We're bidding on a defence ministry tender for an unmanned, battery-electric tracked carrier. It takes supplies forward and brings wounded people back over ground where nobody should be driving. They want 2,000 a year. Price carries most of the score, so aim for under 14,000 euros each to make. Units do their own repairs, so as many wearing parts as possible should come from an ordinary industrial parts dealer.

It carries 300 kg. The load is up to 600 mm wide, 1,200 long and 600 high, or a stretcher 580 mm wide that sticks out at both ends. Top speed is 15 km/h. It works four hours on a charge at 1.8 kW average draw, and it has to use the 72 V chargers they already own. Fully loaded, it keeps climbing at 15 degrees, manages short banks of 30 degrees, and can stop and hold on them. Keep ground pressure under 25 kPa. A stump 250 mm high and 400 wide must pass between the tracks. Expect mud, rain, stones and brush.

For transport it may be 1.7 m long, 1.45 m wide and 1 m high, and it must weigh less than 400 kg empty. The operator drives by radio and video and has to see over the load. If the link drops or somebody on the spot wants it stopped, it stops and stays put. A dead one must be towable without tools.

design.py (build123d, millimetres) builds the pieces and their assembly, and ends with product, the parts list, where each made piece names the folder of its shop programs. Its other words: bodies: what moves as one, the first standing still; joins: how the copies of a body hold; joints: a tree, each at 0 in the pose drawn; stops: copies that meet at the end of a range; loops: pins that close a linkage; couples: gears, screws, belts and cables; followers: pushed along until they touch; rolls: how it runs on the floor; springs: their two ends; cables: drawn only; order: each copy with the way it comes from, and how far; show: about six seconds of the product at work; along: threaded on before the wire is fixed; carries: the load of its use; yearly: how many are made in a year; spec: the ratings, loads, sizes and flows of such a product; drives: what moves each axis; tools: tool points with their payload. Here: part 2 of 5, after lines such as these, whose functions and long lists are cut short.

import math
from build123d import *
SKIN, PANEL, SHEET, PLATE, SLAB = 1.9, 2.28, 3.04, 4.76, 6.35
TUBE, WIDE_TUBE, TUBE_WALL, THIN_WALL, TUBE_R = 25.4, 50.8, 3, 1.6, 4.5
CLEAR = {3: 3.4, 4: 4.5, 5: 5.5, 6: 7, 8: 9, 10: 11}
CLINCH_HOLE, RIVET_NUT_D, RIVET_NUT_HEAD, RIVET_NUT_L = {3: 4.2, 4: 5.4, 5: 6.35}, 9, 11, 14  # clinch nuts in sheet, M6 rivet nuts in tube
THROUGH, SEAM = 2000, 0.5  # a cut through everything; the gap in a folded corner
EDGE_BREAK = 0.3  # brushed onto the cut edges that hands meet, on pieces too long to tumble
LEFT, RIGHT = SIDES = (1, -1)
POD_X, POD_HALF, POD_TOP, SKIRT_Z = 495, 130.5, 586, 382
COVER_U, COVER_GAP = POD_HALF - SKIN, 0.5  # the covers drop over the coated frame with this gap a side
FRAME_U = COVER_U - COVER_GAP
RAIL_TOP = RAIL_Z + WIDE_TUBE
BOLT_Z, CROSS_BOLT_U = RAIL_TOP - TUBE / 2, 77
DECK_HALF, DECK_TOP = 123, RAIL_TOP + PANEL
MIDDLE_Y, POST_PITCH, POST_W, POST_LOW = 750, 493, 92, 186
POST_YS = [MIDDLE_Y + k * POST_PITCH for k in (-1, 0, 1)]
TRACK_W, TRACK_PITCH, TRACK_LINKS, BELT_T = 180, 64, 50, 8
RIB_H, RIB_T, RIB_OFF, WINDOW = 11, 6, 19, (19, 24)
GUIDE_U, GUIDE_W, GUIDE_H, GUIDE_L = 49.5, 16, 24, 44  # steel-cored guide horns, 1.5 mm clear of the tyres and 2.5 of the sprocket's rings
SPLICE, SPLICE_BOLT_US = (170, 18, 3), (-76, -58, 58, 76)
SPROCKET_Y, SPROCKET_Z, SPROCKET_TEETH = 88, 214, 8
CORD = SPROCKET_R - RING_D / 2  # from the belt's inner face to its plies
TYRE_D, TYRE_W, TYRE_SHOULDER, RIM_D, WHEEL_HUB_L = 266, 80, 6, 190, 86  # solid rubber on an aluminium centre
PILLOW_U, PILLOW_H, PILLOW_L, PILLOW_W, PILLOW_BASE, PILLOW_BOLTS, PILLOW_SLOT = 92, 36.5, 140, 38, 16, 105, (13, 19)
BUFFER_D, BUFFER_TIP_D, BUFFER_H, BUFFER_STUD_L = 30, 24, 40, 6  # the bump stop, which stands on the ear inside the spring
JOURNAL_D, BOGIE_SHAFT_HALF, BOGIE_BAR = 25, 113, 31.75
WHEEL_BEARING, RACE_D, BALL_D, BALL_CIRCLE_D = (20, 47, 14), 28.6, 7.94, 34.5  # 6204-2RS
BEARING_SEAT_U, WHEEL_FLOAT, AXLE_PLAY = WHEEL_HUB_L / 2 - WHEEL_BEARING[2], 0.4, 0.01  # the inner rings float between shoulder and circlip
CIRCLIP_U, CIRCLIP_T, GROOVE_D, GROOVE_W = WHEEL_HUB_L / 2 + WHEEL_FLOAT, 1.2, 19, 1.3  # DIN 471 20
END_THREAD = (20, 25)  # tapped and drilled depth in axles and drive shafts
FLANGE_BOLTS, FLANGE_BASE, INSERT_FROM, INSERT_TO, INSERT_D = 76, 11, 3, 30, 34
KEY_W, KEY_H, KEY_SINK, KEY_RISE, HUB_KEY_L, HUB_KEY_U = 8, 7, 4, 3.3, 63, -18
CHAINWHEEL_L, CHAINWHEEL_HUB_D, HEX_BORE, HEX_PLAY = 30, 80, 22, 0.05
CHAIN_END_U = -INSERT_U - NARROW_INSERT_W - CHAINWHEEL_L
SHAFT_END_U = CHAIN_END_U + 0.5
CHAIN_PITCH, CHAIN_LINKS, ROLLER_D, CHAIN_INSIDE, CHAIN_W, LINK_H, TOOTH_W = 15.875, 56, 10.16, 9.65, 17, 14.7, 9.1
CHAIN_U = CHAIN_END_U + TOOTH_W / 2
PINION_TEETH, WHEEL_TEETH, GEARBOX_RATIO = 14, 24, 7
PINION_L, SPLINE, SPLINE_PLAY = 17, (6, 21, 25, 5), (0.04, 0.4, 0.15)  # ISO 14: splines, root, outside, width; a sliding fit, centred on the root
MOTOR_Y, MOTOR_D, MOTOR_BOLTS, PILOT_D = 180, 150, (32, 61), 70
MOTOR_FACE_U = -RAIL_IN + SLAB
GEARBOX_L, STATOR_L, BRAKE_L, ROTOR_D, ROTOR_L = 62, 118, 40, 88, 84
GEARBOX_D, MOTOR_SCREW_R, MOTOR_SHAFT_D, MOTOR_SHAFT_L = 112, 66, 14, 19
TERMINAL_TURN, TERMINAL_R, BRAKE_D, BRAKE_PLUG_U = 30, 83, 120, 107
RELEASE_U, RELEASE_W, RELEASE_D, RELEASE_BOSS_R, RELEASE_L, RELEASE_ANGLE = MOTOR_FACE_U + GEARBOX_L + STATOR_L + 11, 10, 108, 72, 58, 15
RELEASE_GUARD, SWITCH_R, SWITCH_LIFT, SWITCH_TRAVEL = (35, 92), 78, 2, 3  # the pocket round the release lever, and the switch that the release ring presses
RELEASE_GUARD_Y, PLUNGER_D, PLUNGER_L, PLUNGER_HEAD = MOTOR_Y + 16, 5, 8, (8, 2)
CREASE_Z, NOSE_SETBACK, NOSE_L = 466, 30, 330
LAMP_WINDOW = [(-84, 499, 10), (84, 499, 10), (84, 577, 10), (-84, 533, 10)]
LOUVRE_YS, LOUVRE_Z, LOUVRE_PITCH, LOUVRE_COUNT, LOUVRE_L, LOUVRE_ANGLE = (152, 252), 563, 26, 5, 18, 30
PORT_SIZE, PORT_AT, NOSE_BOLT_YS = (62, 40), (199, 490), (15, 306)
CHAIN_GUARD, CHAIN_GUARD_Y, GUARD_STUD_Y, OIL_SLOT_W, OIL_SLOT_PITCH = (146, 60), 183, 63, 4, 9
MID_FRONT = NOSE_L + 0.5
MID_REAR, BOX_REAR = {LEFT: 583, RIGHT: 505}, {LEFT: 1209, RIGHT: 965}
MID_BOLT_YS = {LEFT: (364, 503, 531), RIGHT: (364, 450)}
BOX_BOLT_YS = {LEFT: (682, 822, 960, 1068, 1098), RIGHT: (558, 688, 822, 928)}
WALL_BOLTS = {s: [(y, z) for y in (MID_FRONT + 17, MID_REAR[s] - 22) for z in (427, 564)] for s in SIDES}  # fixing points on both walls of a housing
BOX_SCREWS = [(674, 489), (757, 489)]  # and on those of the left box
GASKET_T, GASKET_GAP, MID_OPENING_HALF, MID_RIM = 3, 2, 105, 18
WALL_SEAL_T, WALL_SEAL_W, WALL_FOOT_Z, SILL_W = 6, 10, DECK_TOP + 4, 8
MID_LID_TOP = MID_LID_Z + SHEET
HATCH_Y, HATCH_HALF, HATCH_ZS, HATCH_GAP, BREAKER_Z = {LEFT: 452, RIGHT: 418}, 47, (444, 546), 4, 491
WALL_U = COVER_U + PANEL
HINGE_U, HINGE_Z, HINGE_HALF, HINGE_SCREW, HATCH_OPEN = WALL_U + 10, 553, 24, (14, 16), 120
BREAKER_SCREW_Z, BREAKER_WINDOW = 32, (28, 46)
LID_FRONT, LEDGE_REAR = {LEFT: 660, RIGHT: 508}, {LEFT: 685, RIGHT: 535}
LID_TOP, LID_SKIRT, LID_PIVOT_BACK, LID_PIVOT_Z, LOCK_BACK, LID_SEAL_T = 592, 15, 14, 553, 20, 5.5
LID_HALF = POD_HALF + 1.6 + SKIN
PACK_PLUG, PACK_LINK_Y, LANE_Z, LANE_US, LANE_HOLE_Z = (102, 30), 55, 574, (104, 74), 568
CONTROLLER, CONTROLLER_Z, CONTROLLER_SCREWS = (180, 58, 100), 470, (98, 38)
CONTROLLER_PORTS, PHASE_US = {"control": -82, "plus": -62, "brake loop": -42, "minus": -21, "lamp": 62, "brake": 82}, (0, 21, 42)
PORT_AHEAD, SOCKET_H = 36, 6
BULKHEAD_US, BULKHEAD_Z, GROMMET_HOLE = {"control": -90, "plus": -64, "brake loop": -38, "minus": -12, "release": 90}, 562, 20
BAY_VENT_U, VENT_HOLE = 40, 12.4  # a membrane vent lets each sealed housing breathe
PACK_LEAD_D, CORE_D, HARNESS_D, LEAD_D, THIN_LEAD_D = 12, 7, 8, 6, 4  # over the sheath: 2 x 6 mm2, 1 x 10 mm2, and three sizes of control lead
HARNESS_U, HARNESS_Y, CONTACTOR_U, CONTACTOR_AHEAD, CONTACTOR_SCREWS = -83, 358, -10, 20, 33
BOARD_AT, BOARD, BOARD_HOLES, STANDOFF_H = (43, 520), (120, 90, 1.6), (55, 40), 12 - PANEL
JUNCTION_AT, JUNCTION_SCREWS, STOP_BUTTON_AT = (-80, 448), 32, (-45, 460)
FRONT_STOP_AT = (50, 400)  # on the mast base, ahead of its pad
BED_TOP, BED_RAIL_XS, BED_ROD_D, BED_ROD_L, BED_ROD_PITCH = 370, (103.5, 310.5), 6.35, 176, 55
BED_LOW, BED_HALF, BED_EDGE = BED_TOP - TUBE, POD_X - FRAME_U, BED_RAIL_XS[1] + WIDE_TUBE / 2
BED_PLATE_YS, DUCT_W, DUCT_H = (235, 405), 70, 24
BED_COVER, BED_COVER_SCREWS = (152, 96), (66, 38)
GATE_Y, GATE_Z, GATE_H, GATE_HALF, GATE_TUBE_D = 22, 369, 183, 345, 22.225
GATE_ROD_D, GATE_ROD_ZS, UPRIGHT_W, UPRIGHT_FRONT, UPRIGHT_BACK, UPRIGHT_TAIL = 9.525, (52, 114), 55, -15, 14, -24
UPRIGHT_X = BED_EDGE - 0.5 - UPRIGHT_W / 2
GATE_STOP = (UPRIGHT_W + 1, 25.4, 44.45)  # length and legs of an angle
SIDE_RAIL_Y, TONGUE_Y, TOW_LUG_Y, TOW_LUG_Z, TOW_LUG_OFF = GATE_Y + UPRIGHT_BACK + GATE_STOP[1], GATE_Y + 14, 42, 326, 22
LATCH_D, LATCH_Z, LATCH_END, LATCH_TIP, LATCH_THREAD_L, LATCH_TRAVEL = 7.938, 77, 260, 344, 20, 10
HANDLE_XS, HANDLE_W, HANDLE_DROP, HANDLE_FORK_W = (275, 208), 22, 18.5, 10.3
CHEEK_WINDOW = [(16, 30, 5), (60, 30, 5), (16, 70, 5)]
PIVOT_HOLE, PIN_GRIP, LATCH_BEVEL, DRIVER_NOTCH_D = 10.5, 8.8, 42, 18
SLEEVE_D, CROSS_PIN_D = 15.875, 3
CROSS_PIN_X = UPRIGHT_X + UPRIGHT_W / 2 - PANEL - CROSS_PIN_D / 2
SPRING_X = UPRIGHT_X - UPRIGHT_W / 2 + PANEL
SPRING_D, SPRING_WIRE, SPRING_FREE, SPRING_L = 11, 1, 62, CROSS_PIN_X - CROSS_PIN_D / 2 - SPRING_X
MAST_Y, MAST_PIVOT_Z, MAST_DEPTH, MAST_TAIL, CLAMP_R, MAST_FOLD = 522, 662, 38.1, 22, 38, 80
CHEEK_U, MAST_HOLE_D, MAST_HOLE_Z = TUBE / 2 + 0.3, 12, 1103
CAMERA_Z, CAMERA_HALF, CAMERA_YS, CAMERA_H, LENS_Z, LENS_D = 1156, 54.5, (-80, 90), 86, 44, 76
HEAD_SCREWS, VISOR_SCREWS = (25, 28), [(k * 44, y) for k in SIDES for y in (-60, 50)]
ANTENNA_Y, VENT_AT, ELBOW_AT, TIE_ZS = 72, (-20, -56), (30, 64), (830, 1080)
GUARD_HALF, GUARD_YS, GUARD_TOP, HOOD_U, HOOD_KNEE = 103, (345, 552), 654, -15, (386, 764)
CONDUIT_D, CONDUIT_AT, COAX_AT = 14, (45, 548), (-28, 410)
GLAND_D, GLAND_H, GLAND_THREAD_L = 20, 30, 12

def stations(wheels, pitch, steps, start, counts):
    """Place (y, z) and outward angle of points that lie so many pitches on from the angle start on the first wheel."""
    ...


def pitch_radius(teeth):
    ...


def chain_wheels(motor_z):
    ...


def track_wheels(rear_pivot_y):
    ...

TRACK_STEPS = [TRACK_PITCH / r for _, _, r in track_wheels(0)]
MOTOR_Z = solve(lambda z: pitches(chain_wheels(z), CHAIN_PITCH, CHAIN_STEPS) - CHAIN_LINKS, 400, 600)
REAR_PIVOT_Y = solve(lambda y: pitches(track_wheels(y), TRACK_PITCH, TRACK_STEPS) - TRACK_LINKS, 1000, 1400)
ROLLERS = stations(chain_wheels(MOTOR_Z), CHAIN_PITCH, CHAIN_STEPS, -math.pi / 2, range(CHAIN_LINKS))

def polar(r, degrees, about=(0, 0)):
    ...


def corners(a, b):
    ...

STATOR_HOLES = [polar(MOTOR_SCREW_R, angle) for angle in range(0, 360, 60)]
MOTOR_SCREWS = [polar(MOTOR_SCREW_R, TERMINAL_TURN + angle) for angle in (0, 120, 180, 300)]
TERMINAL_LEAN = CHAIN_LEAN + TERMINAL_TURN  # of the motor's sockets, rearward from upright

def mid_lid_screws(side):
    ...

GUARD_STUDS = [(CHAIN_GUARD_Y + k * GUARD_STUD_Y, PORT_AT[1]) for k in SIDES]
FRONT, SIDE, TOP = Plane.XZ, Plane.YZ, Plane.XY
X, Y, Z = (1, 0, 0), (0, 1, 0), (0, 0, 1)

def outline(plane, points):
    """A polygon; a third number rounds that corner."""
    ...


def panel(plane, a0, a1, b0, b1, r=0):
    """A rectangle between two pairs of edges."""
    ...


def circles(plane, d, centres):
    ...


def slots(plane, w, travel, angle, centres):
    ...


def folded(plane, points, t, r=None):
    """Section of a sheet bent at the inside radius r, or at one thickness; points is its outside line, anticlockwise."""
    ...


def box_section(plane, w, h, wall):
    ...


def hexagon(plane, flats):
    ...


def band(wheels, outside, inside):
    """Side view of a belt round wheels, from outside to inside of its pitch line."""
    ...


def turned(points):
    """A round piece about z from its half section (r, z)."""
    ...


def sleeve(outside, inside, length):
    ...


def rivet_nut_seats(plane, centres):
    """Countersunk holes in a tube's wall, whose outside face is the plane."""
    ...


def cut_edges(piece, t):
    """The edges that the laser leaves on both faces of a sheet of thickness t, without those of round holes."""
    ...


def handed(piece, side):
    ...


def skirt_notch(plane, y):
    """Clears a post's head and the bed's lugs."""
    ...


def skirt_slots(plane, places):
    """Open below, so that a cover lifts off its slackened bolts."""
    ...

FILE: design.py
def make_nose(side, brushed):
    """One folded sheet: top, two front facets and two sides, with welded corners."""
    shoulder, root = NOSE_SETBACK + 5, POD_TOP - 2 * SKIN - 2
    slope = NOSE_SETBACK / (POD_TOP - CREASE_Z)
    facet = Plane((0, 0, CREASE_Z), x_dir=X, z_dir=(0, -1, slope))
    cheek = [(0, SKIRT_Z), (shoulder, SKIRT_Z), (shoulder, root), (slope * (root - CREASE_Z), root), (0, CREASE_Z)]
    relief = [(cheek[3][0] - 2, root - 1), (shoulder, root - 1 - slope * (shoulder - cheek[3][0] + 2)), (shoulder, POD_TOP + 1), (cheek[3][0] - 2, POD_TOP + 1)]
    (y0, y1), outer, inner = LOUVRE_YS, SIDE.offset(POD_HALF), SIDE.offset(-POD_HALF)
    with BuildPart() as nose:
        extrude(folded(FRONT.offset(-shoulder), [(POD_HALF, SKIRT_Z), (POD_HALF, POD_TOP), (-POD_HALF, POD_TOP), (-POD_HALF, SKIRT_Z)], SKIN), NOSE_L - shoulder, dir=Y)
        extrude(folded(SIDE, [(shoulder, POD_TOP), (NOSE_SETBACK, POD_TOP), (0, CREASE_Z), (0, SKIRT_Z)], SKIN), COVER_U - SEAM, both=True)
        extrude(outline(outer, cheek), -SKIN, dir=X)
        extrude(outline(inner, cheek), SKIN, dir=X)
        for k in SIDES:  # corner reliefs
            extrude(outline(SIDE.offset(k * COVER_U), relief), -k * (SKIN + SEAM), dir=X, mode=Mode.SUBTRACT)
        extrude(outline(facet, [(u, (z - CREASE_Z) * math.hypot(1, slope), r) for u, z, r in LAMP_WINDOW]), SKIN + 0.5, both=True, mode=Mode.SUBTRACT)
        extrude(skirt_slots(FRONT, [k * CROSS_BOLT_U for k in SIDES]), SKIN, both=True, mode=Mode.SUBTRACT)
        extrude(skirt_slots(SIDE, NOSE_BOLT_YS), POD_HALF, both=True, mode=Mode.SUBTRACT)
        extrude(skirt_notch(SIDE, POST_YS[0]), POD_HALF, both=True, mode=Mode.SUBTRACT)
        extrude(panel(inner, *(middle + k * size / 2 for middle, size in zip(PORT_AT, PORT_SIZE) for k in (-1, 1)), 12), SKIN, both=True, mode=Mode.SUBTRACT)
        extrude(circles(inner, 4, GUARD_STUDS), SKIN, both=True, mode=Mode.SUBTRACT)  # for flush clinch studs
        for z in (LOUVRE_Z - k * LOUVRE_PITCH for k in range(LOUVRE_COUNT)):
            extrude(panel(outer, y0 - 2, y1 + 2, z - LOUVRE_L - 2, z + 2), SKIN, both=True, mode=Mode.SUBTRACT)
            extrude(folded(FRONT.offset(-y0), [(COVER_U, z + 2), (COVER_U, z), polar(LOUVRE_L, LOUVRE_ANGLE - 90, (COVER_U, z))], SKIN), y1 - y0, dir=Y)
        if brushed:  # the break is left off inside the top corners' reliefs
            chamfer([edge for edge in cut_edges(nose.part, SKIN) if (edge @ 0.5).Y > shoulder + SEAM or (edge @ 0.5).Z < root - 2 * SKIN], EDGE_BREAK)
    return handed(nose.part, side)


def make_left_nose(brushed=True):
    return make_nose(LEFT, brushed)


def make_right_nose(brushed=True):
    return make_nose(RIGHT, brushed)


def make_chain_guard():
    """Lies behind the nose's port. Its slots pass air and an oil can's spout, but no finger or strap (ISO 13857)"""
    with BuildPart() as guard:
        extrude(panel(SIDE, *(k * size / 2 for size in CHAIN_GUARD for k in (-1, 1)), 6), SKIN / 2, both=True)
        extrude(slots(SIDE, OIL_SLOT_W, PORT_SIZE[0] - 16, 0, [(PORT_AT[0] - CHAIN_GUARD_Y, (k - 1.5) * OIL_SLOT_PITCH) for k in range(4)]), SKIN, both=True, mode=Mode.SUBTRACT)
        extrude(circles(SIDE, CLEAR[4], [(k * GUARD_STUD_Y, 0) for k in SIDES]), SKIN, both=True, mode=Mode.SUBTRACT)
    return guard.part


def make_housing(side):
    """Middle section of a pod, for the electrics."""
    wall, top, y = SIDE.offset(WALL_U), TOP.offset(POD_TOP), HATCH_Y[side]
    w, h = BREAKER_WINDOW
    with BuildPart() as housing:
        extrude(folded(FRONT.offset(-MID_FRONT), [(WALL_U, SKIRT_Z), (WALL_U, POD_TOP), (-WALL_U, POD_TOP), (-WALL_U, SKIRT_Z)], PANEL), MID_REAR[side] - MID_FRONT, dir=Y)
        extrude(panel(top, -MID_OPENING_HALF, MID_OPENING_HALF, MID_FRONT + MID_RIM, MID_REAR[side] - MID_RIM, 8), PANEL, both=True, mode=Mode.SUBTRACT)
        extrude(circles(top, CLINCH_HOLE[5], mid_lid_screws(side)), PANEL, both=True, mode=Mode.SUBTRACT)
        extrude(skirt_slots(SIDE, MID_BOLT_YS[side]), WALL_U, both=True, mode=Mode.SUBTRACT)
        extrude(panel(wall, y - w / 2 - 1, y + w / 2 + 1, BREAKER_Z - h / 2 - 1, BREAKER_Z + h / 2 + 1, 1), PANEL, both=True, mode=Mode.SUBTRACT)
        extrude(circles(wall, CLEAR[4], [(y, BREAKER_Z + k * BREAKER_SCREW_Z) for k in SIDES]), PANEL, both=True, mode=Mode.SUBTRACT)
        extrude(circles(wall, CLINCH_HOLE[4], [(y + k * HINGE_SCREW[0], HINGE_Z + HINGE_SCREW[1]) for k in SIDES]), PANEL, both=True, mode=Mode.SUBTRACT)
        extrude(circles(SIDE, CLINCH_HOLE[5], WALL_BOLTS[side]), WALL_U, both=True, mode=Mode.SUBTRACT)
    return handed(housing.part, side)


def make_left_housing():
    return make_housing(LEFT)


def make_right_housing():
    return make_housing(RIGHT)


def housing_end():
    top = POD_TOP - PANEL
    return outline(FRONT, [(-COVER_U, WALL_FOOT_Z), (COVER_U, WALL_FOOT_Z), (COVER_U, top, PANEL), (-COVER_U, top, PANEL)])


def make_housing_wall(side):
    """Closes the housing toward the battery box"""
    with BuildPart() as wall:
        extrude(housing_end(), PANEL / 2, both=True)
        extrude(circles(FRONT, GROMMET_HOLE, box_front_holes(side)), PANEL, both=True, mode=Mode.SUBTRACT)
    return wall.part


def make_left_housing_wall():
    return make_housing_wall(LEFT)


def make_right_housing_wall():
    return make_housing_wall(RIGHT)


def make_sill(side):
    """Seam-welded inside a housing's long wall, level with the feet of its end walls"""
    with BuildPart() as sill:
        extrude(panel(TOP, -SILL_W / 2, SILL_W / 2, MID_FRONT + PANEL, MID_REAR[side] - PANEL), PANEL, dir=Z)
    return sill.part


def make_left_sill():
    return make_sill(LEFT)


def make_right_sill():
    return make_sill(RIGHT)


def make_wall_seal(side):
    """A closed frame of foam on the deck, drawn free; the housing's sills and end walls squeeze it by a third all round"""
    front, rear, outside, inside = MID_FRONT + (PANEL - WALL_SEAL_W) / 2, MID_REAR[side] + WALL_SEAL_W / 2, FRAME_U - SEAM, COVER_U - SILL_W - 1.6
    with BuildPart() as seal:
        extrude(panel(TOP, -outside, outside, front, rear, 2), WALL_SEAL_T, dir=Z)
        extrude(panel(TOP, -inside, inside, front + WALL_SEAL_W, rear - WALL_SEAL_W, 2), WALL_SEAL_T, dir=Z, mode=Mode.SUBTRACT)
    return seal.part


def make_left_wall_seal():
    return make_wall_seal(LEFT)


def make_right_wall_seal():
    return make_wall_seal(RIGHT)


def make_bulkhead():
    """Closes the housing toward the nose and cools the motor controller"""
    with BuildPart() as bulkhead:
        extrude(housing_end(), PANEL / 2, both=True)
        extrude(circles(FRONT, GROMMET_HOLE, [(u, BULKHEAD_Z) for u in BULKHEAD_US.values()]), PANEL, both=True, mode=Mode.SUBTRACT)
        extrude(circles(FRONT, VENT_HOLE, [(BAY_VENT_U, BULKHEAD_Z)]), PANEL, both=True, mode=Mode.SUBTRACT)
        extrude(circles(FRONT, CLINCH_HOLE[5], [(u, CONTROLLER_Z + z) for u, z in corners(*CONTROLLER_SCREWS)]), PANEL, both=True, mode=Mode.SUBTRACT)
    return bulkhead.part


def mid_lid_outline(side):
    with BuildSketch() as sketch:
        add(panel(TOP, -COVER_U, COVER_U, MID_FRONT + 0.5, MID_REAR[side] - 0.5, 3))
        add(circles(TOP, CLEAR[5], mid_lid_screws(side)), mode=Mode.SUBTRACT)
    return sketch.sketch


def make_housing_gasket(side):
    """Foam, drawn free; the lid squeezes it by a third and seats on the spacers in its holes"""
    with BuildPart() as gasket:
        extrude(mid_lid_outline(side), GASKET_T, dir=Z)
        extrude(panel(TOP, -MID_OPENING_HALF, MID_OPENING_HALF, MID_FRONT + MID_RIM, MID_REAR[side] - MID_RIM, 8), GASKET_T, both=True, mode=Mode.SUBTRACT)
        extrude(circles(TOP, 10, mid_lid_screws(side)), GASKET_T, both=True, mode=Mode.SUBTRACT)
    return gasket.part


def make_left_gasket():
    return make_housing_gasket(LEFT)


def make_right_gasket():
    return make_housing_gasket(RIGHT)


def make_housing_lid():
    with BuildPart() as lid:
        extrude(mid_lid_outline(RIGHT), SHEET, dir=Z)
    return lid.part


def make_mast_base():
    """The left housing's lid, on which mast and guard stand."""
    with BuildPart() as base:
        extrude(mid_lid_outline(LEFT), SHEET, dir=Z)
        extrude(circles(TOP, GLAND_D + 0.5, [CONDUIT_AT]), SHEET, both=True, mode=Mode.SUBTRACT)
        extrude(circles(TOP, 12.4, [COAX_AT]), SHEET, both=True, mode=Mode.SUBTRACT)
        extrude(circles(TOP, 22.4, [FRONT_STOP_AT]), SHEET, both=True, mode=Mode.SUBTRACT)  # for the front stop button
    return base.part

def make_mast_pad():
    """Under the mast base; it carries the mast's moment out to the housing's walls"""
    with BuildPart() as pad:
        extrude(panel(TOP, 4 - MID_OPENING_HALF, MID_OPENING_HALF - 4, MAST_Y - 80, MID_REAR[LEFT] - MID_RIM - 3, 8), -PLATE, dir=Z)
        extrude(slots(TOP, 2 * GLAND_D, 20, 90, [(CONDUIT_AT[0], CONDUIT_AT[1] + 10)]), PLATE, both=True, mode=Mode.SUBTRACT)
    return pad.part


def make_hatch():
    """Flap over the main breaker, about the hinge's axis."""
    w, h = BREAKER_WINDOW
    with BuildPart() as hatch:
        extrude(panel(SIDE, -HATCH_HALF, HATCH_HALF, *(z - HINGE_Z for z in HATCH_ZS), 5), SKIN, dir=X)
        extrude(panel(SIDE, -w / 2, w / 2, BREAKER_Z - HINGE_Z - h / 2, BREAKER_Z - HINGE_Z + h / 2, 2), SKIN, both=True, mode=Mode.SUBTRACT)
        extrude(circles(SIDE, CLINCH_HOLE[4], [(k * HINGE_SCREW[0], -HINGE_SCREW[1]) for k in SIDES]), SKIN, both=True, mode=Mode.SUBTRACT)
    return hatch.part


def make_hatch_cushion():
    """The shut flap lies on it. It seals nothing: the breaker has its own sealed front"""
    with BuildPart() as cushion:
        with BuildSketch():
            RectangleRounded(83, 2 * HATCH_HALF - 6, 4)
            RectangleRounded(73, 2 * HATCH_HALF - 26, 4, mode=Mode.SUBTRACT)
        extrude(amount=HATCH_GAP)
    return cushion.part


def make_box_side(side, brushed):
    front, rear = MID_REAR[side] + 0.5, BOX_REAR[side]
    with BuildPart() as wall:
        extrude(panel(SIDE, front, rear, SKIRT_Z, POD_TOP, 2), SKIN / 2, both=True)
        extrude(panel(SIDE, LID_FRONT[side] + 2, LID_FRONT[side] + 10, POD_TOP - 5, LID_TOP - SKIN, 1), SKIN / 2, both=True)  # the lid shuts on this tab
        extrude(skirt_notch(SIDE, MIDDLE_Y), SKIN, both=True, mode=Mode.SUBTRACT)
        extrude(skirt_slots(SIDE, BOX_BOLT_YS[side]), SKIN, both=True, mode=Mode.SUBTRACT)
        extrude(circles(SIDE, 8.75, [(rear - LID_PIVOT_BACK, LID_PIVOT_Z)]), SKIN, both=True, mode=Mode.SUBTRACT)  # for an M6 clinch nut
        if side == LEFT:
            extrude(circles(SIDE, CLINCH_HOLE[4], BOX_SCREWS), SKIN, both=True, mode=Mode.SUBTRACT)
        if brushed:
            chamfer(cut_edges(wall.part, SKIN), EDGE_BREAK)
    return wall.part


def make_left_box_side(brushed=True):
    return make_box_side(LEFT, brushed)


def make_right_box_side(brushed=True):
    return make_box_side(RIGHT, brushed)


def box_front_holes(side):
    return [(side * u, LANE_HOLE_Z) for u in [*LANE_US, *[STOP_BUTTON_AT[0]] * (side == LEFT)]]


def make_box_front(side):
    """Front wall of a battery box; the cam lock catches under its ledge."""
    front = MID_REAR[side] + 0.5
    with BuildPart() as wall:
        extrude(folded(SIDE, [(LEDGE_REAR[side], POD_TOP), (front, POD_TOP), (front, WALL_FOOT_Z)], SKIN), COVER_U, both=True)
        extrude(circles(FRONT.offset(-front), GROMMET_HOLE, box_front_holes(side)), SKIN, both=True, mode=Mode.SUBTRACT)
    return wall.part


def make_left_box_front():
    return make_box_front(LEFT)


def make_right_box_front():
    return make_box_front(RIGHT)


def make_box_rear(side):
    with BuildPart() as wall:
        extrude(panel(FRONT, -COVER_U, COVER_U, DECK_TOP, POD_TOP), -SKIN, dir=Y)
        if side == LEFT:
            extrude(circles(FRONT, 22.4, [STOP_BUTTON_AT]), SKIN, both=True, mode=Mode.SUBTRACT)  # IEC 60947-5-1 cut-out
    return wall.part


def make_left_box_rear():
    return make_box_rear(LEFT)


def make_right_box_rear():
    return make_box_rear(RIGHT)


def double_d(plane, play):
    """The cam lock's M19 body, with its flats 16 apart."""
    with BuildSketch() as sketch:
        Circle((19 + play) / 2)
        Rectangle(16 + play, THROUGH, mode=Mode.INTERSECT)
    return plane * sketch.sketch


def make_box_lid(side, brushed):
    """About its pivot; the skirts run down into ears. The box only sheds rain: the packs are sealed."""
    pivot = BOX_REAR[side] - LID_PIVOT_BACK
    front, rear, top = LID_FRONT[side] - pivot, LID_PIVOT_BACK + 2, LID_TOP - LID_PIVOT_Z
    skirt = [(front, top + 1), (front, top - LID_SKIRT, 4), (-48, top - LID_SKIRT, 20), (-10, -13, 10), (rear, -13, 8), (rear, top + 1)]
    with BuildPart() as lid:
        extrude(folded(FRONT.offset(-front), [(LID_HALF, -13), (LID_HALF, top), (-LID_HALF, top), (-LID_HALF, -13)], SKIN), rear - front, dir=Y)
        extrude(outline(SIDE, skirt), LID_HALF + 1, both=True, mode=Mode.INTERSECT)
        extrude(circles(SIDE, 6.5, [(0, 0)]), LID_HALF, both=True, mode=Mode.SUBTRACT)
        extrude(double_d(Plane((0, LEDGE_REAR[side] + LOCK_BACK - pivot, top)), 0.4), SKIN, both=True, mode=Mode.SUBTRACT)
        if brushed:
            chamfer(cut_edges(lid.part, SKIN), EDGE_BREAK)
    return lid.part


def make_left_box_lid(brushed=True):
    return make_box_lid(LEFT, brushed)


def make_right_box_lid(brushed=True):
    return make_box_lid(RIGHT, brushed)


def make_lid_seal(side):
    """Soft cellular EPDM (20 kPa at a quarter), drawn free; the shut lid squeezes it by a quarter on the ledge and the side walls"""
    front, rear, half = LEDGE_REAR[side] - 14, BOX_REAR[side] - LID_PIVOT_BACK - 10, POD_HALF + 1
    with BuildPart() as seal:
        extrude(panel(TOP, -half, half, front, rear, 2), -LID_SEAL_T, dir=Z)
        extrude(panel(TOP, 10 - half, half - 10, front + 8, rear + 10, 4), -LID_SEAL_T, dir=Z, mode=Mode.SUBTRACT)
    return seal.part


def make_left_lid_seal():
    return make_lid_seal(LEFT)


def make_right_lid_seal():
    return make_lid_seal(RIGHT)


# ---------------------------------------------------------------- bed and gates


def make_bed_beam():
    with BuildPart() as beam:
        extrude(box_section(SIDE, WIDE_TUBE, TUBE, TUBE_WALL), BED_HALF, both=True)
        with Locations(*[(k * 40, 0, -TUBE / 2) for k in SIDES]):
            Hole(3, TUBE / 2)  # vents and drains
    return beam.part


def bed_tube(length, wall=THIN_WALL):
    with BuildPart() as tube:
        extrude(box_section(FRONT, WIDE_TUBE, TUBE, wall), length / 2, both=True)
        chamfer(tube.faces().filter_by(Axis.Y).edges(), EDGE_BREAK)
        with Locations((0, 0, -TUBE / 2)):
            Hole(3, TUBE / 2)  # vent and drain
    return tube.part


BED_RAIL_L, BED_END_RAIL_L, BED_TONGUE_L = POST_PITCH - WIDE_TUBE, POST_YS[0] - WIDE_TUBE / 2 - SIDE_RAIL_Y, POST_YS[0] - WIDE_TUBE / 2 - TONGUE_Y


def make_bed_rail():
    return bed_tube(BED_RAIL_L)


def make_bed_side_rail():
    """With a rivet nut in its top, a fixing point for cargo or a module."""
    tube, seats = bed_tube(BED_RAIL_L), rivet_nut_seats(TOP.offset(TUBE / 2), [(0, 0)])
    with BuildPart() as rail:
        add(tube)
        add(seats, mode=Mode.SUBTRACT)
    return rail.part


def make_bed_end_rail():
    return bed_tube(BED_END_RAIL_L)


def make_bed_tongue():
    """Carries a pair of tow lugs, and so has a thick wall"""
    return bed_tube(BED_TONGUE_L, TUBE_WALL)


def rod(d, length):
    with BuildPart() as piece:
        Cylinder(d / 2, length)
    return piece.part


def make_bed_rod():
    return rod(BED_ROD_D, BED_ROD_L)


def make_bed_lug():
    """Knee between a bed beam and the track frame; x runs inboard from the rail."""
    gap = BED_HALF - BED_EDGE - 0.5
    with BuildPart() as lug:
        extrude(outline(FRONT, [(0, POST_LOW + 10), (8, POST_LOW + 10), (70, BED_LOW - 14), (70, BED_LOW), (gap, BED_LOW), (gap, RAIL_TOP - 5, 20), (0, RAIL_TOP - 5)]), PLATE / 2, both=True)
    return lug.part


def make_tow_lug():
    top = BED_LOW - TOW_LUG_Z
    with BuildPart() as lug:
        extrude(outline(SIDE, [(-6, top), (-24, 4, 14), (-14, -22, 14), (22, -22, 25), (62, top)]), PLATE / 2, both=True)
        extrude(circles(SIDE, 10.5, [(0, 0)]), PLATE, both=True, mode=Mode.SUBTRACT)
    return lug.part


def make_bed_plate(brushed=True):
    w, h = BED_COVER
    with BuildPart() as plate:
        extrude(panel(TOP, -BED_EDGE + 6, BED_EDGE - 6, *(y - HARNESS_Y for y in BED_PLATE_YS), 4), SKIN, dir=Z)
        extrude(panel(TOP, 22 - w / 2, w / 2 - 22, 18 - h / 2, h / 2 - 18, 8), SKIN, both=True, mode=Mode.SUBTRACT)
        extrude(circles(TOP, CLINCH_HOLE[4], corners(*BED_COVER_SCREWS)), SKIN, both=True, mode=Mode.SUBTRACT)
        if brushed:
            chamfer(cut_edges(plate.part, SKIN), EDGE_BREAK)
    return plate.part


def make_bed_cover():
    with BuildPart() as cover:
        with BuildSketch():
            RectangleRounded(*BED_COVER, 12)
            with Locations(*corners(*BED_COVER_SCREWS)):
                Circle(CLEAR[4] / 2, mode=Mode.SUBTRACT)
        extrude(amount=SKIN)
    return cover.part


def make_cable_duct():
    """Guards the harness under the bed"""
    with BuildPart() as duct:
        extrude(folded(SIDE, [(-DUCT_W / 2, 0), (-DUCT_W / 2, -DUCT_H), (DUCT_W / 2, -DUCT_H), (DUCT_W / 2, 0)], SKIN), BED_EDGE + 10, both=True)
    return duct.part


def make_gate_cheek():
    """Carries the gate's pin and takes its bolt; y runs from the pivot toward the bed."""
    with BuildPart() as cheek:
        extrude(outline(SIDE, [(-16, BED_LOW - GATE_Z, 12), (120, BED_LOW - GATE_Z), (120, -4), (12, LATCH_Z + 15, 8), (-16, LATCH_Z + 15, 12)]), PLATE / 2, both=True)
        extrude(circles(SIDE, PIVOT_HOLE, [(0, 0)]), PLATE, both=True, mode=Mode.SUBTRACT)
        extrude(circles(SIDE, 9.5, [(0, LATCH_Z)]), PLATE, both=True, mode=Mode.SUBTRACT)
        extrude(outline(SIDE, CHEEK_WINDOW), PLATE, both=True, mode=Mode.SUBTRACT)
        notch = (NOSE_BOLT_YS[0] - GATE_Y - DRIVER_NOTCH_D / 2, BOLT_Z - GATE_Z)
        extrude(slots(SIDE, DRIVER_NOTCH_D, DRIVER_NOTCH_D, 0, [notch]), PLATE, both=True, mode=Mode.SUBTRACT)  # lets a socket reach the nose's bolt
    return cheek.part


def make_gate_stop():
    """An angle on the end of the bed's side rail. It stops both webs of the gate's upright, shut and open"""
    length, short, long = GATE_STOP
    with BuildPart() as stop:
        extrude(outline(SIDE, [(0, 0), (short, 0), (short, SLAB), (SLAB, SLAB), (SLAB, long), (0, long)]), length / 2, both=True)
    return stop.part


def make_gate_upright():
    half, knee, top = UPRIGHT_W / 2, -8, GATE_H - 7
    root = UPRIGHT_FRONT + 2 * PANEL + 1
    with BuildPart() as upright:
        section = [(-half, UPRIGHT_BACK), (-half, UPRIGHT_FRONT), (half, UPRIGHT_FRONT), (half, UPRIGHT_BACK)]
        extrude(folded(TOP.offset(knee), section, PANEL), top - knee, dir=Z)
        for x in (-half, half - PANEL):
            extrude(outline(SIDE.offset(x), [(root, knee), (-2, UPRIGHT_TAIL, 3), (UPRIGHT_BACK, UPRIGHT_TAIL, 2), (UPRIGHT_BACK, knee)]), PANEL, dir=X)
        extrude(folded(SIDE, [(UPRIGHT_FRONT, knee), (UPRIGHT_FRONT, knee - 4), (-3, UPRIGHT_TAIL)], PANEL), half - 2 * PANEL - 1, both=True)
        extrude(circles(SIDE, GATE_TUBE_D, [(0, GATE_H)]), half, both=True, mode=Mode.SUBTRACT)
        extrude(circles(SIDE, PIVOT_HOLE, [(0, 0)]), half, both=True, mode=Mode.SUBTRACT)
        extrude(circles(SIDE, 9.8, [(0, z) for z in GATE_ROD_ZS]), half, both=True, mode=Mode.SUBTRACT)
        extrude(circles(SIDE, 8.7, [(0, LATCH_Z)]), half, both=True, mode=Mode.SUBTRACT)
    return upright.part


def gate_tube(length):
    with BuildPart() as tube:
        Cylinder(GATE_TUBE_D / 2, length)
        Cylinder(GATE_TUBE_D / 2 - THIN_WALL, length, mode=Mode.SUBTRACT)
        chamfer(tube.edges().filter_by(GeomType.CIRCLE), EDGE_BREAK)
    return tube.part


def make_gate_top_tube():
    return gate_tube(2 * GATE_HALF)


def make_gate_low_tube():
    return gate_tube(UPRIGHT_X - UPRIGHT_W)


def make_gate_rod():
    return rod(GATE_ROD_D, 2 * SPRING_X + 8)


def make_gate_bolt():
    """Sliding bolt, threaded M8 for its handle; x runs outward from the gate's middle."""
    r = LATCH_D / 2
    bevel = [(LATCH_TIP, r), (LATCH_TIP, -r), (LATCH_TIP - LATCH_D / math.tan(math.radians(LATCH_BEVEL)), -r)]
    with BuildPart() as bolt:
        extrude(circles(SIDE.offset(LATCH_END), LATCH_D, [(0, 0)]), LATCH_TIP - LATCH_END, dir=X)
        chamfer(bolt.edges().filter_by(GeomType.CIRCLE), 1)
        extrude(outline(FRONT, bevel), LATCH_D, both=True, mode=Mode.SUBTRACT)  # faces the bed, so that the gate latches when it is pushed shut
        extrude(circles(TOP, CROSS_PIN_D, [(CROSS_PIN_X, 0)]), LATCH_D, both=True, mode=Mode.SUBTRACT)
    return bolt.part


def make_gate_handle():
    """A bent strip, about the bolt's axis. Two nuts clamp its eye; its fork rides on the upper rod and keeps the bolt from turning."""
    (near, far), half, rod_z = HANDLE_XS, HANDLE_W / 2, GATE_ROD_ZS[1] - LATCH_Z
    fork_top = rod_z + 7
    with BuildPart() as handle:
        extrude(folded(FRONT, [(far, fork_top), (far, -HANDLE_DROP), (near, -HANDLE_DROP), (near, half)], SHEET), half, both=True)
        for z, radius in ((half, half - 1), (fork_top, 4)):
            fillet(handle.edges().filter_by(Axis.X).filter_by_position(Axis.Z, z - 0.1, z + 0.1), radius)
        extrude(circles(SIDE.offset(near), 8.4, [(0, 0)]), SHEET, both=True, mode=Mode.SUBTRACT)
        extrude(slots(SIDE.offset(far), HANDLE_FORK_W, HANDLE_W, 90, [(0, rod_z + half)]), SHEET, both=True, mode=Mode.SUBTRACT)
    return handle.part


def make_bolt_spring():
    return sleeve(SPRING_D, SPRING_D - 2 * SPRING_WIRE, SPRING_L)


def make_bolt_sleeve():
    """Covers the spring and ends the bolt's travel."""
    return sleeve(SLEEVE_D, SLEEVE_D - 2 * THIN_WALL, SPRING_L - LATCH_TRAVEL)


# ---------------------------------------------------------------- mast


MAST_TOP = CAMERA_Z - SHEET - MAST_PIVOT_Z


def make_mast():
    with BuildPart() as mast:
        extrude(box_section(TOP.offset(-MAST_TAIL), TUBE, MAST_DEPTH, TUBE_WALL), MAST_TOP + MAST_TAIL, dir=Z)
        extrude(circles(SIDE, 8.5, [(0, 0), (0, CLAMP_R)]), TUBE, both=True, mode=Mode.SUBTRACT)
        extrude(circles(SIDE, MAST_HOLE_D, [(0, MAST_HOLE_Z - MAST_PIVOT_Z)]), TUBE, dir=X, mode=Mode.SUBTRACT)
    return mast.part


def make_mast_cheek():
    foot, over = MID_LID_TOP - MAST_PIVOT_Z, math.degrees(0.18 / CLAMP_R)
    with BuildPart() as cheek:
        with BuildSketch(SIDE):
            add(outline(TOP, [(-28, foot), (CLAMP_R + 14, foot), (CLAMP_R + 14, CLAMP_R + 14, CLAMP_R + 10), (-16, CLAMP_R + 14, 10)]))
            Circle(8.5 / 2, mode=Mode.SUBTRACT)
            SlotArc(Edge.make_circle(CLAMP_R, start_angle=90 - MAST_FOLD + over, end_angle=90 - over), 8.5, mode=Mode.SUBTRACT)
        extrude(amount=PLATE / 2, both=True)
    return cheek.part


def make_mast_guard():
    """Low wall round the mast's foot, which runs up into the hood over the antenna plug."""
    front, rear = GUARD_YS
    with BuildPart() as guard:
        extrude(folded(TOP.offset(MID_LID_TOP), [(-GUARD_HALF, front), (GUARD_HALF, front), (GUARD_HALF, rear)], SKIN), GUARD_TOP - MID_LID_TOP, dir=Z)
        extrude(folded(SIDE.offset(-GUARD_HALF), [(rear, HOOD_KNEE[1]), HOOD_KNEE, (front, GUARD_TOP + 3), (front, GUARD_TOP)], SKIN), HOOD_U + GUARD_HALF, dir=X)
        fillet(guard.edges().filter_by(Axis.X).sort_by_distance((GUARD_HALF, rear, GUARD_TOP))[0], 12)
        extrude(panel(TOP.offset(MID_LID_TOP), GUARD_HALF - 5, GUARD_HALF, front, front + 5), 4, dir=Z, mode=Mode.SUBTRACT)  # drains the corner
    return guard.part


def make_guard_wall():
    """The guard's inner side, welded on because so deep a U meets the brake's ram"""
    with BuildPart() as wall:
        extrude(panel(SIDE, GUARD_YS[0] + SKIN, GUARD_YS[1], MID_LID_TOP, GUARD_TOP), SKIN, dir=X)
    return wall.part


def make_mast_head():
    with BuildPart() as head:
        with BuildSketch():
            RectangleRounded(2 * HEAD_SCREWS[0] + 14, 2 * HEAD_SCREWS[1] + 14, 5)
            Circle(8, mode=Mode.SUBTRACT)
            with Locations(*corners(*HEAD_SCREWS)):
                Circle(CLEAR[4] / 2, mode=Mode.SUBTRACT)
        extrude(amount=SHEET)
    return head.part


def make_camera_box():
    (front, rear), half, edge = CAMERA_YS, CAMERA_HALF, 3 * SKIN
    lip = half - 18
    with BuildPart() as box:
        extrude(folded(FRONT.offset(-front - edge), [(-lip, CAMERA_H), (-half, CAMERA_H), (-half, 0), (half, 0), (half, CAMERA_H), (lip, CAMERA_H)], SKIN), rear - front - 2 * edge, dir=Y)
        extrude(folded(SIDE, [(front, CAMERA_H), (front, 0), (rear, 0), (rear, CAMERA_H)], SKIN), half - edge, both=True)
        for y in (front, rear - SKIN):
            extrude(panel(FRONT.offset(-y), -half, half, edge, CAMERA_H), SKIN, dir=Y)
        for x in (-half, half - SKIN):
            extrude(panel(SIDE.offset(x), front + SKIN + SEAM, rear - SKIN - SEAM, edge, CAMERA_H - edge), SKIN, dir=X)
        extrude(circles(FRONT.offset(-front), 56.5, [(0, LENS_Z)]), SKIN, both=True, mode=Mode.SUBTRACT)
        extrude(circles(FRONT.offset(-rear), 16.4, [ELBOW_AT]), SKIN, both=True, mode=Mode.SUBTRACT)
        extrude(circles(TOP, 20, [(0, 0)]), SKIN, both=True, mode=Mode.SUBTRACT)
        extrude(circles(TOP, CLINCH_HOLE[4], corners(*HEAD_SCREWS)), SKIN, both=True, mode=Mode.SUBTRACT)
        extrude(circles(TOP.offset(CAMERA_H), CLINCH_HOLE[4], VISOR_SCREWS), SKIN, both=True, mode=Mode.SUBTRACT)
    return box.part


def make_visor():
    half, (front, rear) = CAMERA_HALF + 1.5, CAMERA_YS
    eave = polar(15, -55, (half, SKIN))
    with BuildPart() as visor:
        extrude(folded(FRONT.offset(22 - front), [eave, (half, SKIN), (-half, SKIN), (-eave[0], eave[1])], SKIN), rear - front + 28, dir=Y)
        extrude(circles(TOP, CLEAR[4], VISOR_SCREWS), SKIN, both=True, mode=Mode.SUBTRACT)
        extrude(circles(TOP, CLEAR[8], [(0, ANTENNA_Y)]), SKIN, both=True, mode=Mode.SUBTRACT)
        extrude(circles(TOP, VENT_HOLE, [VENT_AT]), SKIN, both=True, mode=Mode.SUBTRACT)
    return visor.part


def make_control_board():
    with BuildPart() as board:
        with BuildSketch():
            RectangleRounded(*BOARD[:2], 3)
            with Locations(*corners(*BOARD_HOLES)):
                Circle(1.6, mode=Mode.SUBTRACT)
        extrude(amount=BOARD[2])
    return board.part


# ---------------------------------------------------------------- bought units


def make_track():
    """Rubber belt with cross ribs, drive windows, guide horns and the bolted plate of its splice; the steel inside it is not drawn"""
    wheels, skin = track_wheels(REAR_PIVOT_Y), BELT_T - CORD

    def frames(offsets, links=TRACK_LINKS):
        counts = [k + off / TRACK_PITCH for k in range(links) for off in offsets]
        return [Plane((0, y, z), x_dir=X, z_dir=(0, math.cos(a), math.sin(a))) for y, z, a in stations(wheels, TRACK_PITCH, TRACK_STEPS, math.pi - math.pi / SPROCKET_TEETH, counts)]

    half, root, tip = TRACK_W / 2 - 0.5, GUIDE_L / 2, -CORD - GUIDE_H
    rib = extrude(outline(FRONT, [(-half, 0), (half, 0), (half, skin + 3), (50, skin + RIB_H), (-50, skin + RIB_H), (-half, skin + 3)]), RIB_T / 2, both=True)
    lugs = [extrude(outline(SIDE.offset(k * GUIDE_U), [(-root, -2), (root, -2), (root / 2, tip), (-root / 2, tip)]), GUIDE_W / 2, both=True) for k in SIDES]
    with BuildPart() as splice:
        with BuildSketch():
            RectangleRounded(*SPLICE[:2], 3)
        extrude(amount=skin + SPLICE[2])
        for u in SPLICE_BOLT_US:
            extrude(hexagon(TOP.shift_origin((u, 0, 0)), HEX[6][0]), skin + SPLICE[2] + HEX[6][1], dir=Z)
    with BuildPart() as track:
        extrude(band(wheels, skin, CORD), TRACK_W / 2, both=True)
        add([frame * rib for frame in frames((-RIB_OFF, RIB_OFF))] + [frame * lug for frame in frames((TRACK_PITCH / 2,)) for lug in lugs])
        add(frames((-TRACK_PITCH / 2,), 1)[0] * splice.part)
        with Locations(*frames((0,))):
            Box(*WINDOW, 3 * BELT_T, mode=Mode.SUBTRACT)
    return track.part


def make_tyre():
    r, w = TYRE_D / 2, TYRE_W / 2
    return turned([(RIM_D / 2, -w), (r, -w, TYRE_SHOULDER), (r, w, TYRE_SHOULDER), (RIM_D / 2, w)])


def make_wheel_rim():
    seat, hub, w = (WHEEL_BEARING[1] - 0.015) / 2, WHEEL_HUB_L / 2, TYRE_W / 2  # N7 press fit
    half = [(seat - 2, BEARING_SEAT_U), (seat, BEARING_SEAT_U), (seat, hub - 0.5), (seat + 0.5, hub), (seat + 7, hub), (seat + 9, 5, 6), (RIM_D / 2 - 6, 5, 6), (RIM_D / 2 - 4, w), (RIM_D / 2, w)]
    return turned(half + [(r, -z, *corner) for r, z, *corner in half[::-1]])


def make_wheel_bearing(outer):
    """The inner ring with its raceway, or the outer one, with which the balls and both seals are drawn as one ring"""
    bore, outside, width = WHEEL_BEARING
    with BuildPart() as ring:
        add(sleeve(outside, RACE_D + 0.1, width) if outer else sleeve(RACE_D, bore, width))
        with Locations((0, 0, width / 2)):
            Torus(BALL_CIRCLE_D / 2, BALL_D / 2 + (0 if outer else 0.03), mode=Mode.ADD if outer else Mode.SUBTRACT)
    return ring.part


def make_circlip():
    """DIN 471, as it sits in its groove."""
    with BuildPart() as clip:
        with BuildSketch():
            with Locations((-0.6, 0)):
                Circle(GROOVE_D / 2 + 2)
            with Locations(*[(GROOVE_D / 2 + 1.5, k * 3.2) for k in SIDES]):
                Circle(2.2)
                Circle(1, mode=Mode.SUBTRACT)
            Circle(GROOVE_D / 2, mode=Mode.SUBTRACT)
            Rectangle(GROOVE_D, 2.4, align=(Align.MIN, Align.CENTER), mode=Mode.SUBTRACT)
        extrude(amount=CIRCLIP_T)
    return clip.part


def clinch_nut(d, shank, body, height):
    return turned([(d / 2, -0.9), (shank / 2, -0.9), (shank / 2, 0), (body / 2, 0), (body / 2, height), (d / 2, height)])


def blind_nut(d):
    """Closed clinch nut, from the sheet's far face. Pressing it in makes the sheet flow into an undercut, which is left off"""
    r, shoulder = CLINCH_HOLE[d] / 2, {4: 7.1, 5: 7.95}[d] / 2
    return turned([(d / 2, -0.9), (r, -0.9), (r, 0), (shoulder, 0), (shoulder, 2), (r, 2), (r, 11.2), (0, 11.2), (0, 9), (d / 2, 9)])


def make_rivet_nut():
    """From the wall's face; the bulge that setting raises behind the wall is left off"""
    head, body = RIVET_NUT_HEAD / 2, RIVET_NUT_D / 2
    return turned([(3, 0), (head, 0), (body, body - head), (body, -RIVET_NUT_L), (3, -RIVET_NUT_L)])


def make_bearing_insert(start, end, screw_z=None):
    with BuildPart() as insert:
        add(sleeve(INSERT_D, JOURNAL_D, end - start).moved(Pos(0, 0, start)))
        if screw_z:
            extrude(circles(SIDE, 6, [(0, screw_z)]), -INSERT_D, dir=X, mode=Mode.SUBTRACT)
    return insert.part


def grease_nipple():
    return turned([(0, -2), (3.5, -2), (3.5, 3), (2, 4), (3, 7), (2, 9), (0, 9)])


def make_pillow_block():
    (wide, long), nipple = PILLOW_SLOT, aimed((*polar(35, 135), 0), (*polar(1, 135), 0)) * grease_nipple()
    with BuildPart() as block:
        extrude(panel(TOP, PILLOW_H - PILLOW_BASE, PILLOW_H, -PILLOW_L / 2, PILLOW_L / 2), PILLOW_W / 2, both=True)
        Cylinder(35, 24)
        extrude(outline(TOP, [(0, -35), (PILLOW_H - 2, -42), (PILLOW_H - 2, 42), (0, 35)]), 9, both=True)
        Cylinder(INSERT_D / 2 + 0.05, PILLOW_W, mode=Mode.SUBTRACT)
        extrude(slots(SIDE, wide, long - wide, 0, [(k * PILLOW_BOLTS / 2, 0) for k in SIDES]), PILLOW_H, dir=X, mode=Mode.SUBTRACT)
        add(nipple)
    return block.part


def make_flange_bearing():
    nipple = aimed((0, 29, 15.5), Y) * grease_nipple()
    with BuildPart() as housing:
        extrude(outline(TOP, [(FLANGE_BOLTS / 2 + 13, 0, 10), (0, 42, 32), (-FLANGE_BOLTS / 2 - 13, 0, 10), (0, -42, 32)]), FLANGE_BASE, dir=Z)
        extrude(circles(TOP, 20, [(k * FLANGE_BOLTS / 2, 0) for k in SIDES]), FLANGE_BASE, dir=Z)
        extrude(circles(TOP, 58, [(0, 0)]), 20, dir=Z)
        add(nipple)
        extrude(circles(TOP, INSERT_D + 0.1, [(0, 0)]), 20, dir=Z, mode=Mode.SUBTRACT)
        extrude(circles(TOP, 46, [(0, 0)]), INSERT_FROM + 0.5, dir=Z, mode=Mode.SUBTRACT)
        extrude(circles(TOP, CLEAR[8], [(k * FLANGE_BOLTS / 2, 0) for k in SIDES]), 20, dir=Z, mode=Mode.SUBTRACT)
    return housing.part


def make_buffer(height, tip_d=BUFFER_D):
    """Polyurethane on a steel disc with an M8 stud, from the ear's top; the disc is not drawn"""
    return turned([(0, -BUFFER_STUD_L), (4, -BUFFER_STUD_L), (4, 0), (BUFFER_D / 2, 0), (tip_d / 2, height), (0, height)])


def make_hub_key():
    with BuildPart() as key:
        extrude(slots(SIDE, KEY_W, HUB_KEY_L - KEY_W, 90, [(0, 0)]), KEY_H, dir=X)
    return key.part


def spline(plane, plays=(0, 0, 0)):
    root, outside, width = (size + play for size, play in zip(SPLINE[1:], plays))
    with BuildSketch() as sketch:
        with PolarLocations(outside / 2, SPLINE[0]):
            Rectangle(outside / 2, width)
        Circle(outside / 2, mode=Mode.INTERSECT)
        Circle(root / 2)
    return plane * sketch.sketch

def chain_sprocket(teeth, hub, bore):
    """Its teeth lie at the end of its hub, whose half section is given; z is the pod's u."""
    r = pitch_radius(teeth)
    with BuildPart() as wheel:
        with BuildSketch(TOP.offset(CHAIN_U)):
            Circle(r + 4)
            with PolarLocations(r, teeth):
                Circle(ROLLER_D / 2 + 0.05, mode=Mode.SUBTRACT)
                Polygon((-1.5, -4.8), (6, -8), (6, 8), (-1.5, 4.8), align=None, mode=Mode.SUBTRACT)
        extrude(amount=TOOTH_W / 2, both=True)
        revolve(outline(FRONT, [(radius, CHAIN_END_U + z) for radius, z in hub]), Axis.Z)
        extrude(bore, THROUGH, both=True, mode=Mode.SUBTRACT)
    return wheel.part


def make_chainwheel():
    """A stock size; the last 3 mm of its hub are relieved to bear on the bearing's inner ring alone."""
    hub, ring, step = CHAINWHEEL_HUB_D / 2, INSERT_D / 2, CHAINWHEEL_L - 3
    return chain_sprocket(WHEEL_TEETH, [(0, 0), (hub, 0), (hub, step - 1), (hub - 1, step), (ring - 0.5, step), (ring - 0.5, CHAINWHEEL_L), (0, CHAINWHEEL_L)], hexagon(TOP, HEX_BORE))


def make_chain_pinion():
    return chain_sprocket(PINION_TEETH, [(0, 0), (23, 0), (23, PINION_L), (0, PINION_L)], spline(TOP, SPLINE_PLAY))


def make_chain():
    """Roller chain about the drive shaft; the links' plates are drawn as one strand"""
    with BuildPart() as chain:
        extrude(band(chain_wheels(MOTOR_Z), LINK_H / 2, LINK_H / 2), CHAIN_W / 2, both=True)
        Box(CHAIN_INSIDE, THROUGH, THROUGH, mode=Mode.SUBTRACT)
        extrude(circles(SIDE, ROLLER_D, [roller[:2] for roller in ROLLERS]), CHAIN_INSIDE / 2, both=True)
    return chain.part


# The gearmotor's parts lie along z from the gearbox's mounting face.
PINION_SHOULDER, BRAKE_START, RELEASE_START = CHAIN_END_U + PINION_L - MOTOR_FACE_U, GEARBOX_L + STATOR_L, RELEASE_U - RELEASE_W / 2 - MOTOR_FACE_U
RELEASE_PEG = 5  # degrees to each side


def sockets(d, direction, places):
    """Keyed shrouds that take the plugs of leads of the diameter d."""
    with BuildPart() as shroud:
        extrude(circles(TOP.offset(-2), d + 6, [(0, 0)]), SOCKET_H + 2, dir=Z)
        extrude(circles(TOP, d + 2, [(0, 0)]), SOCKET_H, dir=Z, mode=Mode.SUBTRACT)
        extrude(panel(TOP.offset(2), 0, d + 3, -1, 1), SOCKET_H, dir=Z, mode=Mode.SUBTRACT)
    return [aimed(place, direction) * shroud.part for place in places]


def make_gearbox():
    with BuildPart() as gearbox:
        revolve(outline(FRONT, [(15.05, -4), (PILOT_D / 2, -4), (PILOT_D / 2, 0), (GEARBOX_D / 2, 0), (GEARBOX_D / 2, GEARBOX_L - 10), (MOTOR_D / 2, GEARBOX_L - 10), (MOTOR_D / 2, GEARBOX_L),
                                (10.05, GEARBOX_L), (10.05, GEARBOX_L - 6), (46, GEARBOX_L - 6), (46, 22), (15.05, 22)]), Axis.Z)
        for k in SIDES:  # feet
            extrude(panel(TOP, -MOTOR_BOLTS[0] - 10, MOTOR_BOLTS[0] + 10, k * 30, k * (MOTOR_BOLTS[1] + 10), 10), 14, dir=Z)
        extrude(circles(TOP, 8, corners(*MOTOR_BOLTS)), 14, dir=Z, mode=Mode.SUBTRACT)
        extrude(circles(TOP.offset(GEARBOX_L), CLEAR[6], MOTOR_SCREWS), -10, dir=Z, mode=Mode.SUBTRACT)
    return gearbox.part


def make_gearbox_output():
    """Planet carrier with its planets and its splined shaft."""
    end = SHAFT_END_U - MOTOR_FACE_U
    with BuildPart() as output:
        revolve(outline(FRONT, [(0, PINION_SHOULDER), (15, PINION_SHOULDER), (15, 22.5), (42, 22.5), (42, 28), (0, 28)]), Axis.Z)
        extrude(spline(TOP.offset(end)), PINION_SHOULDER - end, dir=Z)
        extrude(circles(TOP.offset(end), 8, [(0, 0)]), END_THREAD[0], dir=Z, mode=Mode.SUBTRACT)
        with Locations((0, 0, 34.5)), PolarLocations(26.8, 3):
            Cylinder(19, 13)
    return output.part


def motor_shaft_end():
    """Section of the motor's shaft, with its flat."""
    with BuildSketch(TOP.offset(GEARBOX_L)) as sketch:
        Circle(MOTOR_SHAFT_D / 2)
        with Locations((MOTOR_SHAFT_D - 1.5, 0)):
            Rectangle(MOTOR_SHAFT_D, MOTOR_SHAFT_D, mode=Mode.SUBTRACT)
    return sketch.sketch


def make_gearbox_sun():
    with BuildPart() as sun:
        revolve(outline(FRONT, [(0, 28.5), (7.5, 28.5), (7.5, 41.5), (10, 41.5), (10, GEARBOX_L), (0, GEARBOX_L)]), Axis.Z)
        extrude(motor_shaft_end(), -MOTOR_SHAFT_L - 0.5, mode=Mode.SUBTRACT)
    return sun.part


def make_motor_stator():
    """Finned case with its windings; the terminal boss looks to +x."""
    start, end, r = GEARBOX_L, GEARBOX_L + STATOR_L, MOTOR_D / 2
    fins = [point for z in range(start + 14, end - 14, 10) for point in ((r, z), (r - 7, z), (r - 7, z + 6), (r, z + 6))]
    phases = [u - MOTOR_FACE_U for u in PHASE_US]
    plugs = sockets(CORE_D, OUT, [(TERMINAL_R, 0, z) for z in phases])
    with BuildPart() as stator:
        revolve(outline(FRONT, [(10.05, start), (r, start), *fins, (r, end), (10.05, end), (10.05, end - 14), (ROTOR_D / 2 + 1, end - 14), (ROTOR_D / 2 + 1, start + 14), (10.05, start + 14)]), Axis.Z)
        extrude(panel(SIDE.offset(TERMINAL_R), -12, 12, phases[0] - 12, phases[-1] + 12, 4), -18, dir=X)
        add(plugs)
        extrude(circles(TOP.offset(start), 6, STATOR_HOLES), 12, dir=Z, mode=Mode.SUBTRACT)
    return stator.part


def make_motor_rotor():
    middle = GEARBOX_L + STATOR_L / 2
    with BuildPart() as rotor:
        extrude(circles(TOP.offset(GEARBOX_L), 20, [(0, 0)]), STATOR_L + BRAKE_L - 8, dir=Z)
        extrude(motor_shaft_end(), -MOTOR_SHAFT_L)
        extrude(circles(TOP.offset(middle), ROTOR_D, [(0, 0)]), ROTOR_L / 2, both=True)
        extrude(circles(TOP.offset(BRAKE_START + 1), 96, [(0, 0)]), 6, dir=Z)  # brake disc
    return rotor.part


def sector(plane, r, start, end):
    return outline(plane, [(0, 0), polar(r, start), polar(r, (start + end) / 2), polar(r, end)])


def make_motor_brake():
    """Spring-applied brake, with the Hall encoder under its cap. A peg in its groove ends the release ring's travel."""
    start, end, r, groove = BRAKE_START, BRAKE_START + BRAKE_L, BRAKE_D / 2, RELEASE_D / 2
    plug = sockets(LEAD_D, OUT, [(r, 0, BRAKE_PLUG_U - MOTOR_FACE_U)])
    with BuildPart() as brake:
        revolve(outline(FRONT, [(50, start), (r, start), (r, RELEASE_START), (groove, RELEASE_START), (groove, RELEASE_START + RELEASE_W), (r, RELEASE_START + RELEASE_W), (r, end - 10),
                                (36, end - 10), (36, end), (0, end), (0, end - 6), (10.5, end - 6), (10.5, start + 7.3), (50, start + 7.3)]), Axis.Z)
        with BuildSketch(TOP.offset(RELEASE_START)):
            add(sector(TOP, groove + 2.5, -RELEASE_PEG, RELEASE_PEG))
            Circle(groove - 1, mode=Mode.SUBTRACT)
        extrude(amount=RELEASE_W)
        add(plug)
    return brake.part


def make_release_ring():
    """Turned by its lever, which looks to +x, it first presses the release switch with a cam. It then lifts the brake's armature on ball ramps and rests in a detent; these are not drawn"""
    peg, r = 180 - TERMINAL_LEAN, BRAKE_D / 2
    cam = [(r - 1, 2), (r, 2), *((r + SWITCH_LIFT, angle) for angle in (7, 11, RELEASE_ANGLE, RELEASE_ANGLE + 4)), (r - 1, RELEASE_ANGLE + 4)]
    with BuildPart() as ring:
        with BuildSketch(TOP.offset(RELEASE_START + 0.1)):
            Circle(BRAKE_D / 2)
            Rectangle(RELEASE_BOSS_R, 16, align=(Align.MIN, Align.CENTER))
            Circle(RELEASE_D / 2 + 0.1, mode=Mode.SUBTRACT)
            for k in SIDES:
                add(outline(TOP, [polar(radius, k * (peg - angle)) for radius, angle in cam]))
                add(sector(TOP, RELEASE_D / 2 + 3.3, k * (peg - RELEASE_PEG - RELEASE_ANGLE), k * (peg + RELEASE_PEG)), mode=Mode.SUBTRACT)
        extrude(amount=RELEASE_W - 0.2)
        extrude(circles(SIDE.offset(RELEASE_BOSS_R), 6, [(0, RELEASE_START + RELEASE_W / 2)]), -13, dir=X, mode=Mode.SUBTRACT)
    return ring.part


def make_release_switch():
    """Stands on the brake's rim and reaches over the release ring. Its plunger forces a sealed contact open, which is not drawn"""
    r, middle = BRAKE_D / 2, RELEASE_START + RELEASE_W / 2
    plug = sockets(THIN_LEAD_D, OUT, [(SWITCH_R, 0, middle)])
    with BuildPart() as switch:
        extrude(panel(SIDE.offset(SWITCH_R), -12, 12, BRAKE_START, RELEASE_START + RELEASE_W + 1, 2), r - 2 - SWITCH_R, dir=X)
        extrude(circles(TOP.offset(BRAKE_START), BRAKE_D, [(0, 0)]), BRAKE_L, dir=Z, mode=Mode.SUBTRACT)
        extrude(circles(TOP.offset(RELEASE_START - 0.5), BRAKE_D + 4 * SWITCH_LIFT, [(0, 0)]), BRAKE_L, dir=Z, mode=Mode.SUBTRACT)
        add(plug)
        extrude(circles(SIDE.offset(r), PLUNGER_D + 0.1, [(0, middle)]), PLUNGER_L, dir=X, mode=Mode.SUBTRACT)
        extrude(circles(SIDE.offset(r + PLUNGER_L), PLUNGER_HEAD[0] + 0.2, [(0, middle)]), PLUNGER_HEAD[1] + SWITCH_TRAVEL, dir=X, mode=Mode.SUBTRACT)
    return switch.part


def make_switch_plunger():
    """From its tip."""
    r, (head, thick) = PLUNGER_D / 2, PLUNGER_HEAD
    return turned([(0, 0), (r, 0, r - 0.3), (r, PLUNGER_L), (head / 2, PLUNGER_L), (head / 2, PLUNGER_L + thick), (0, PLUNGER_L + thick)])


def make_release_lever():
    """Hangs through the deck into a pocket behind the outer rail. Drawn rearward, against the run of the track's top, it frees the brake for towing"""
    return turned([(0, -10), (3, -10), (3, 0), (4, 0), (4, RELEASE_L - 16), (7, RELEASE_L - 16, 2.5), (7, RELEASE_L, 5), (0, RELEASE_L)])


def make_motor_controller():
    """About the middle of its base, which lies on the bulkhead. Its nine sockets are drawn alike"""
    w, d, h = CONTROLLER
    plugs = sockets(CORE_D, UP, [(u, -PORT_AHEAD, h / 2) for u in [*CONTROLLER_PORTS.values(), *PHASE_US]])
    with BuildPart() as controller:
        extrude(panel(FRONT, -w / 2 - 16, w / 2 + 16, -h / 2, h / 2, 5), -5, dir=Y)
        extrude(panel(FRONT, -w / 2, w / 2, -h / 2, h / 2, 6), -d + 10, dir=Y)
        with Locations(*[(x, 10 - d, 0) for x in range(-80, 81, 16)]):
            Box(3, 20, h - 10)
        add(plugs)
        extrude(circles(FRONT, CLEAR[5], corners(*CONTROLLER_SCREWS)), 5, both=True, mode=Mode.SUBTRACT)
    return controller.part
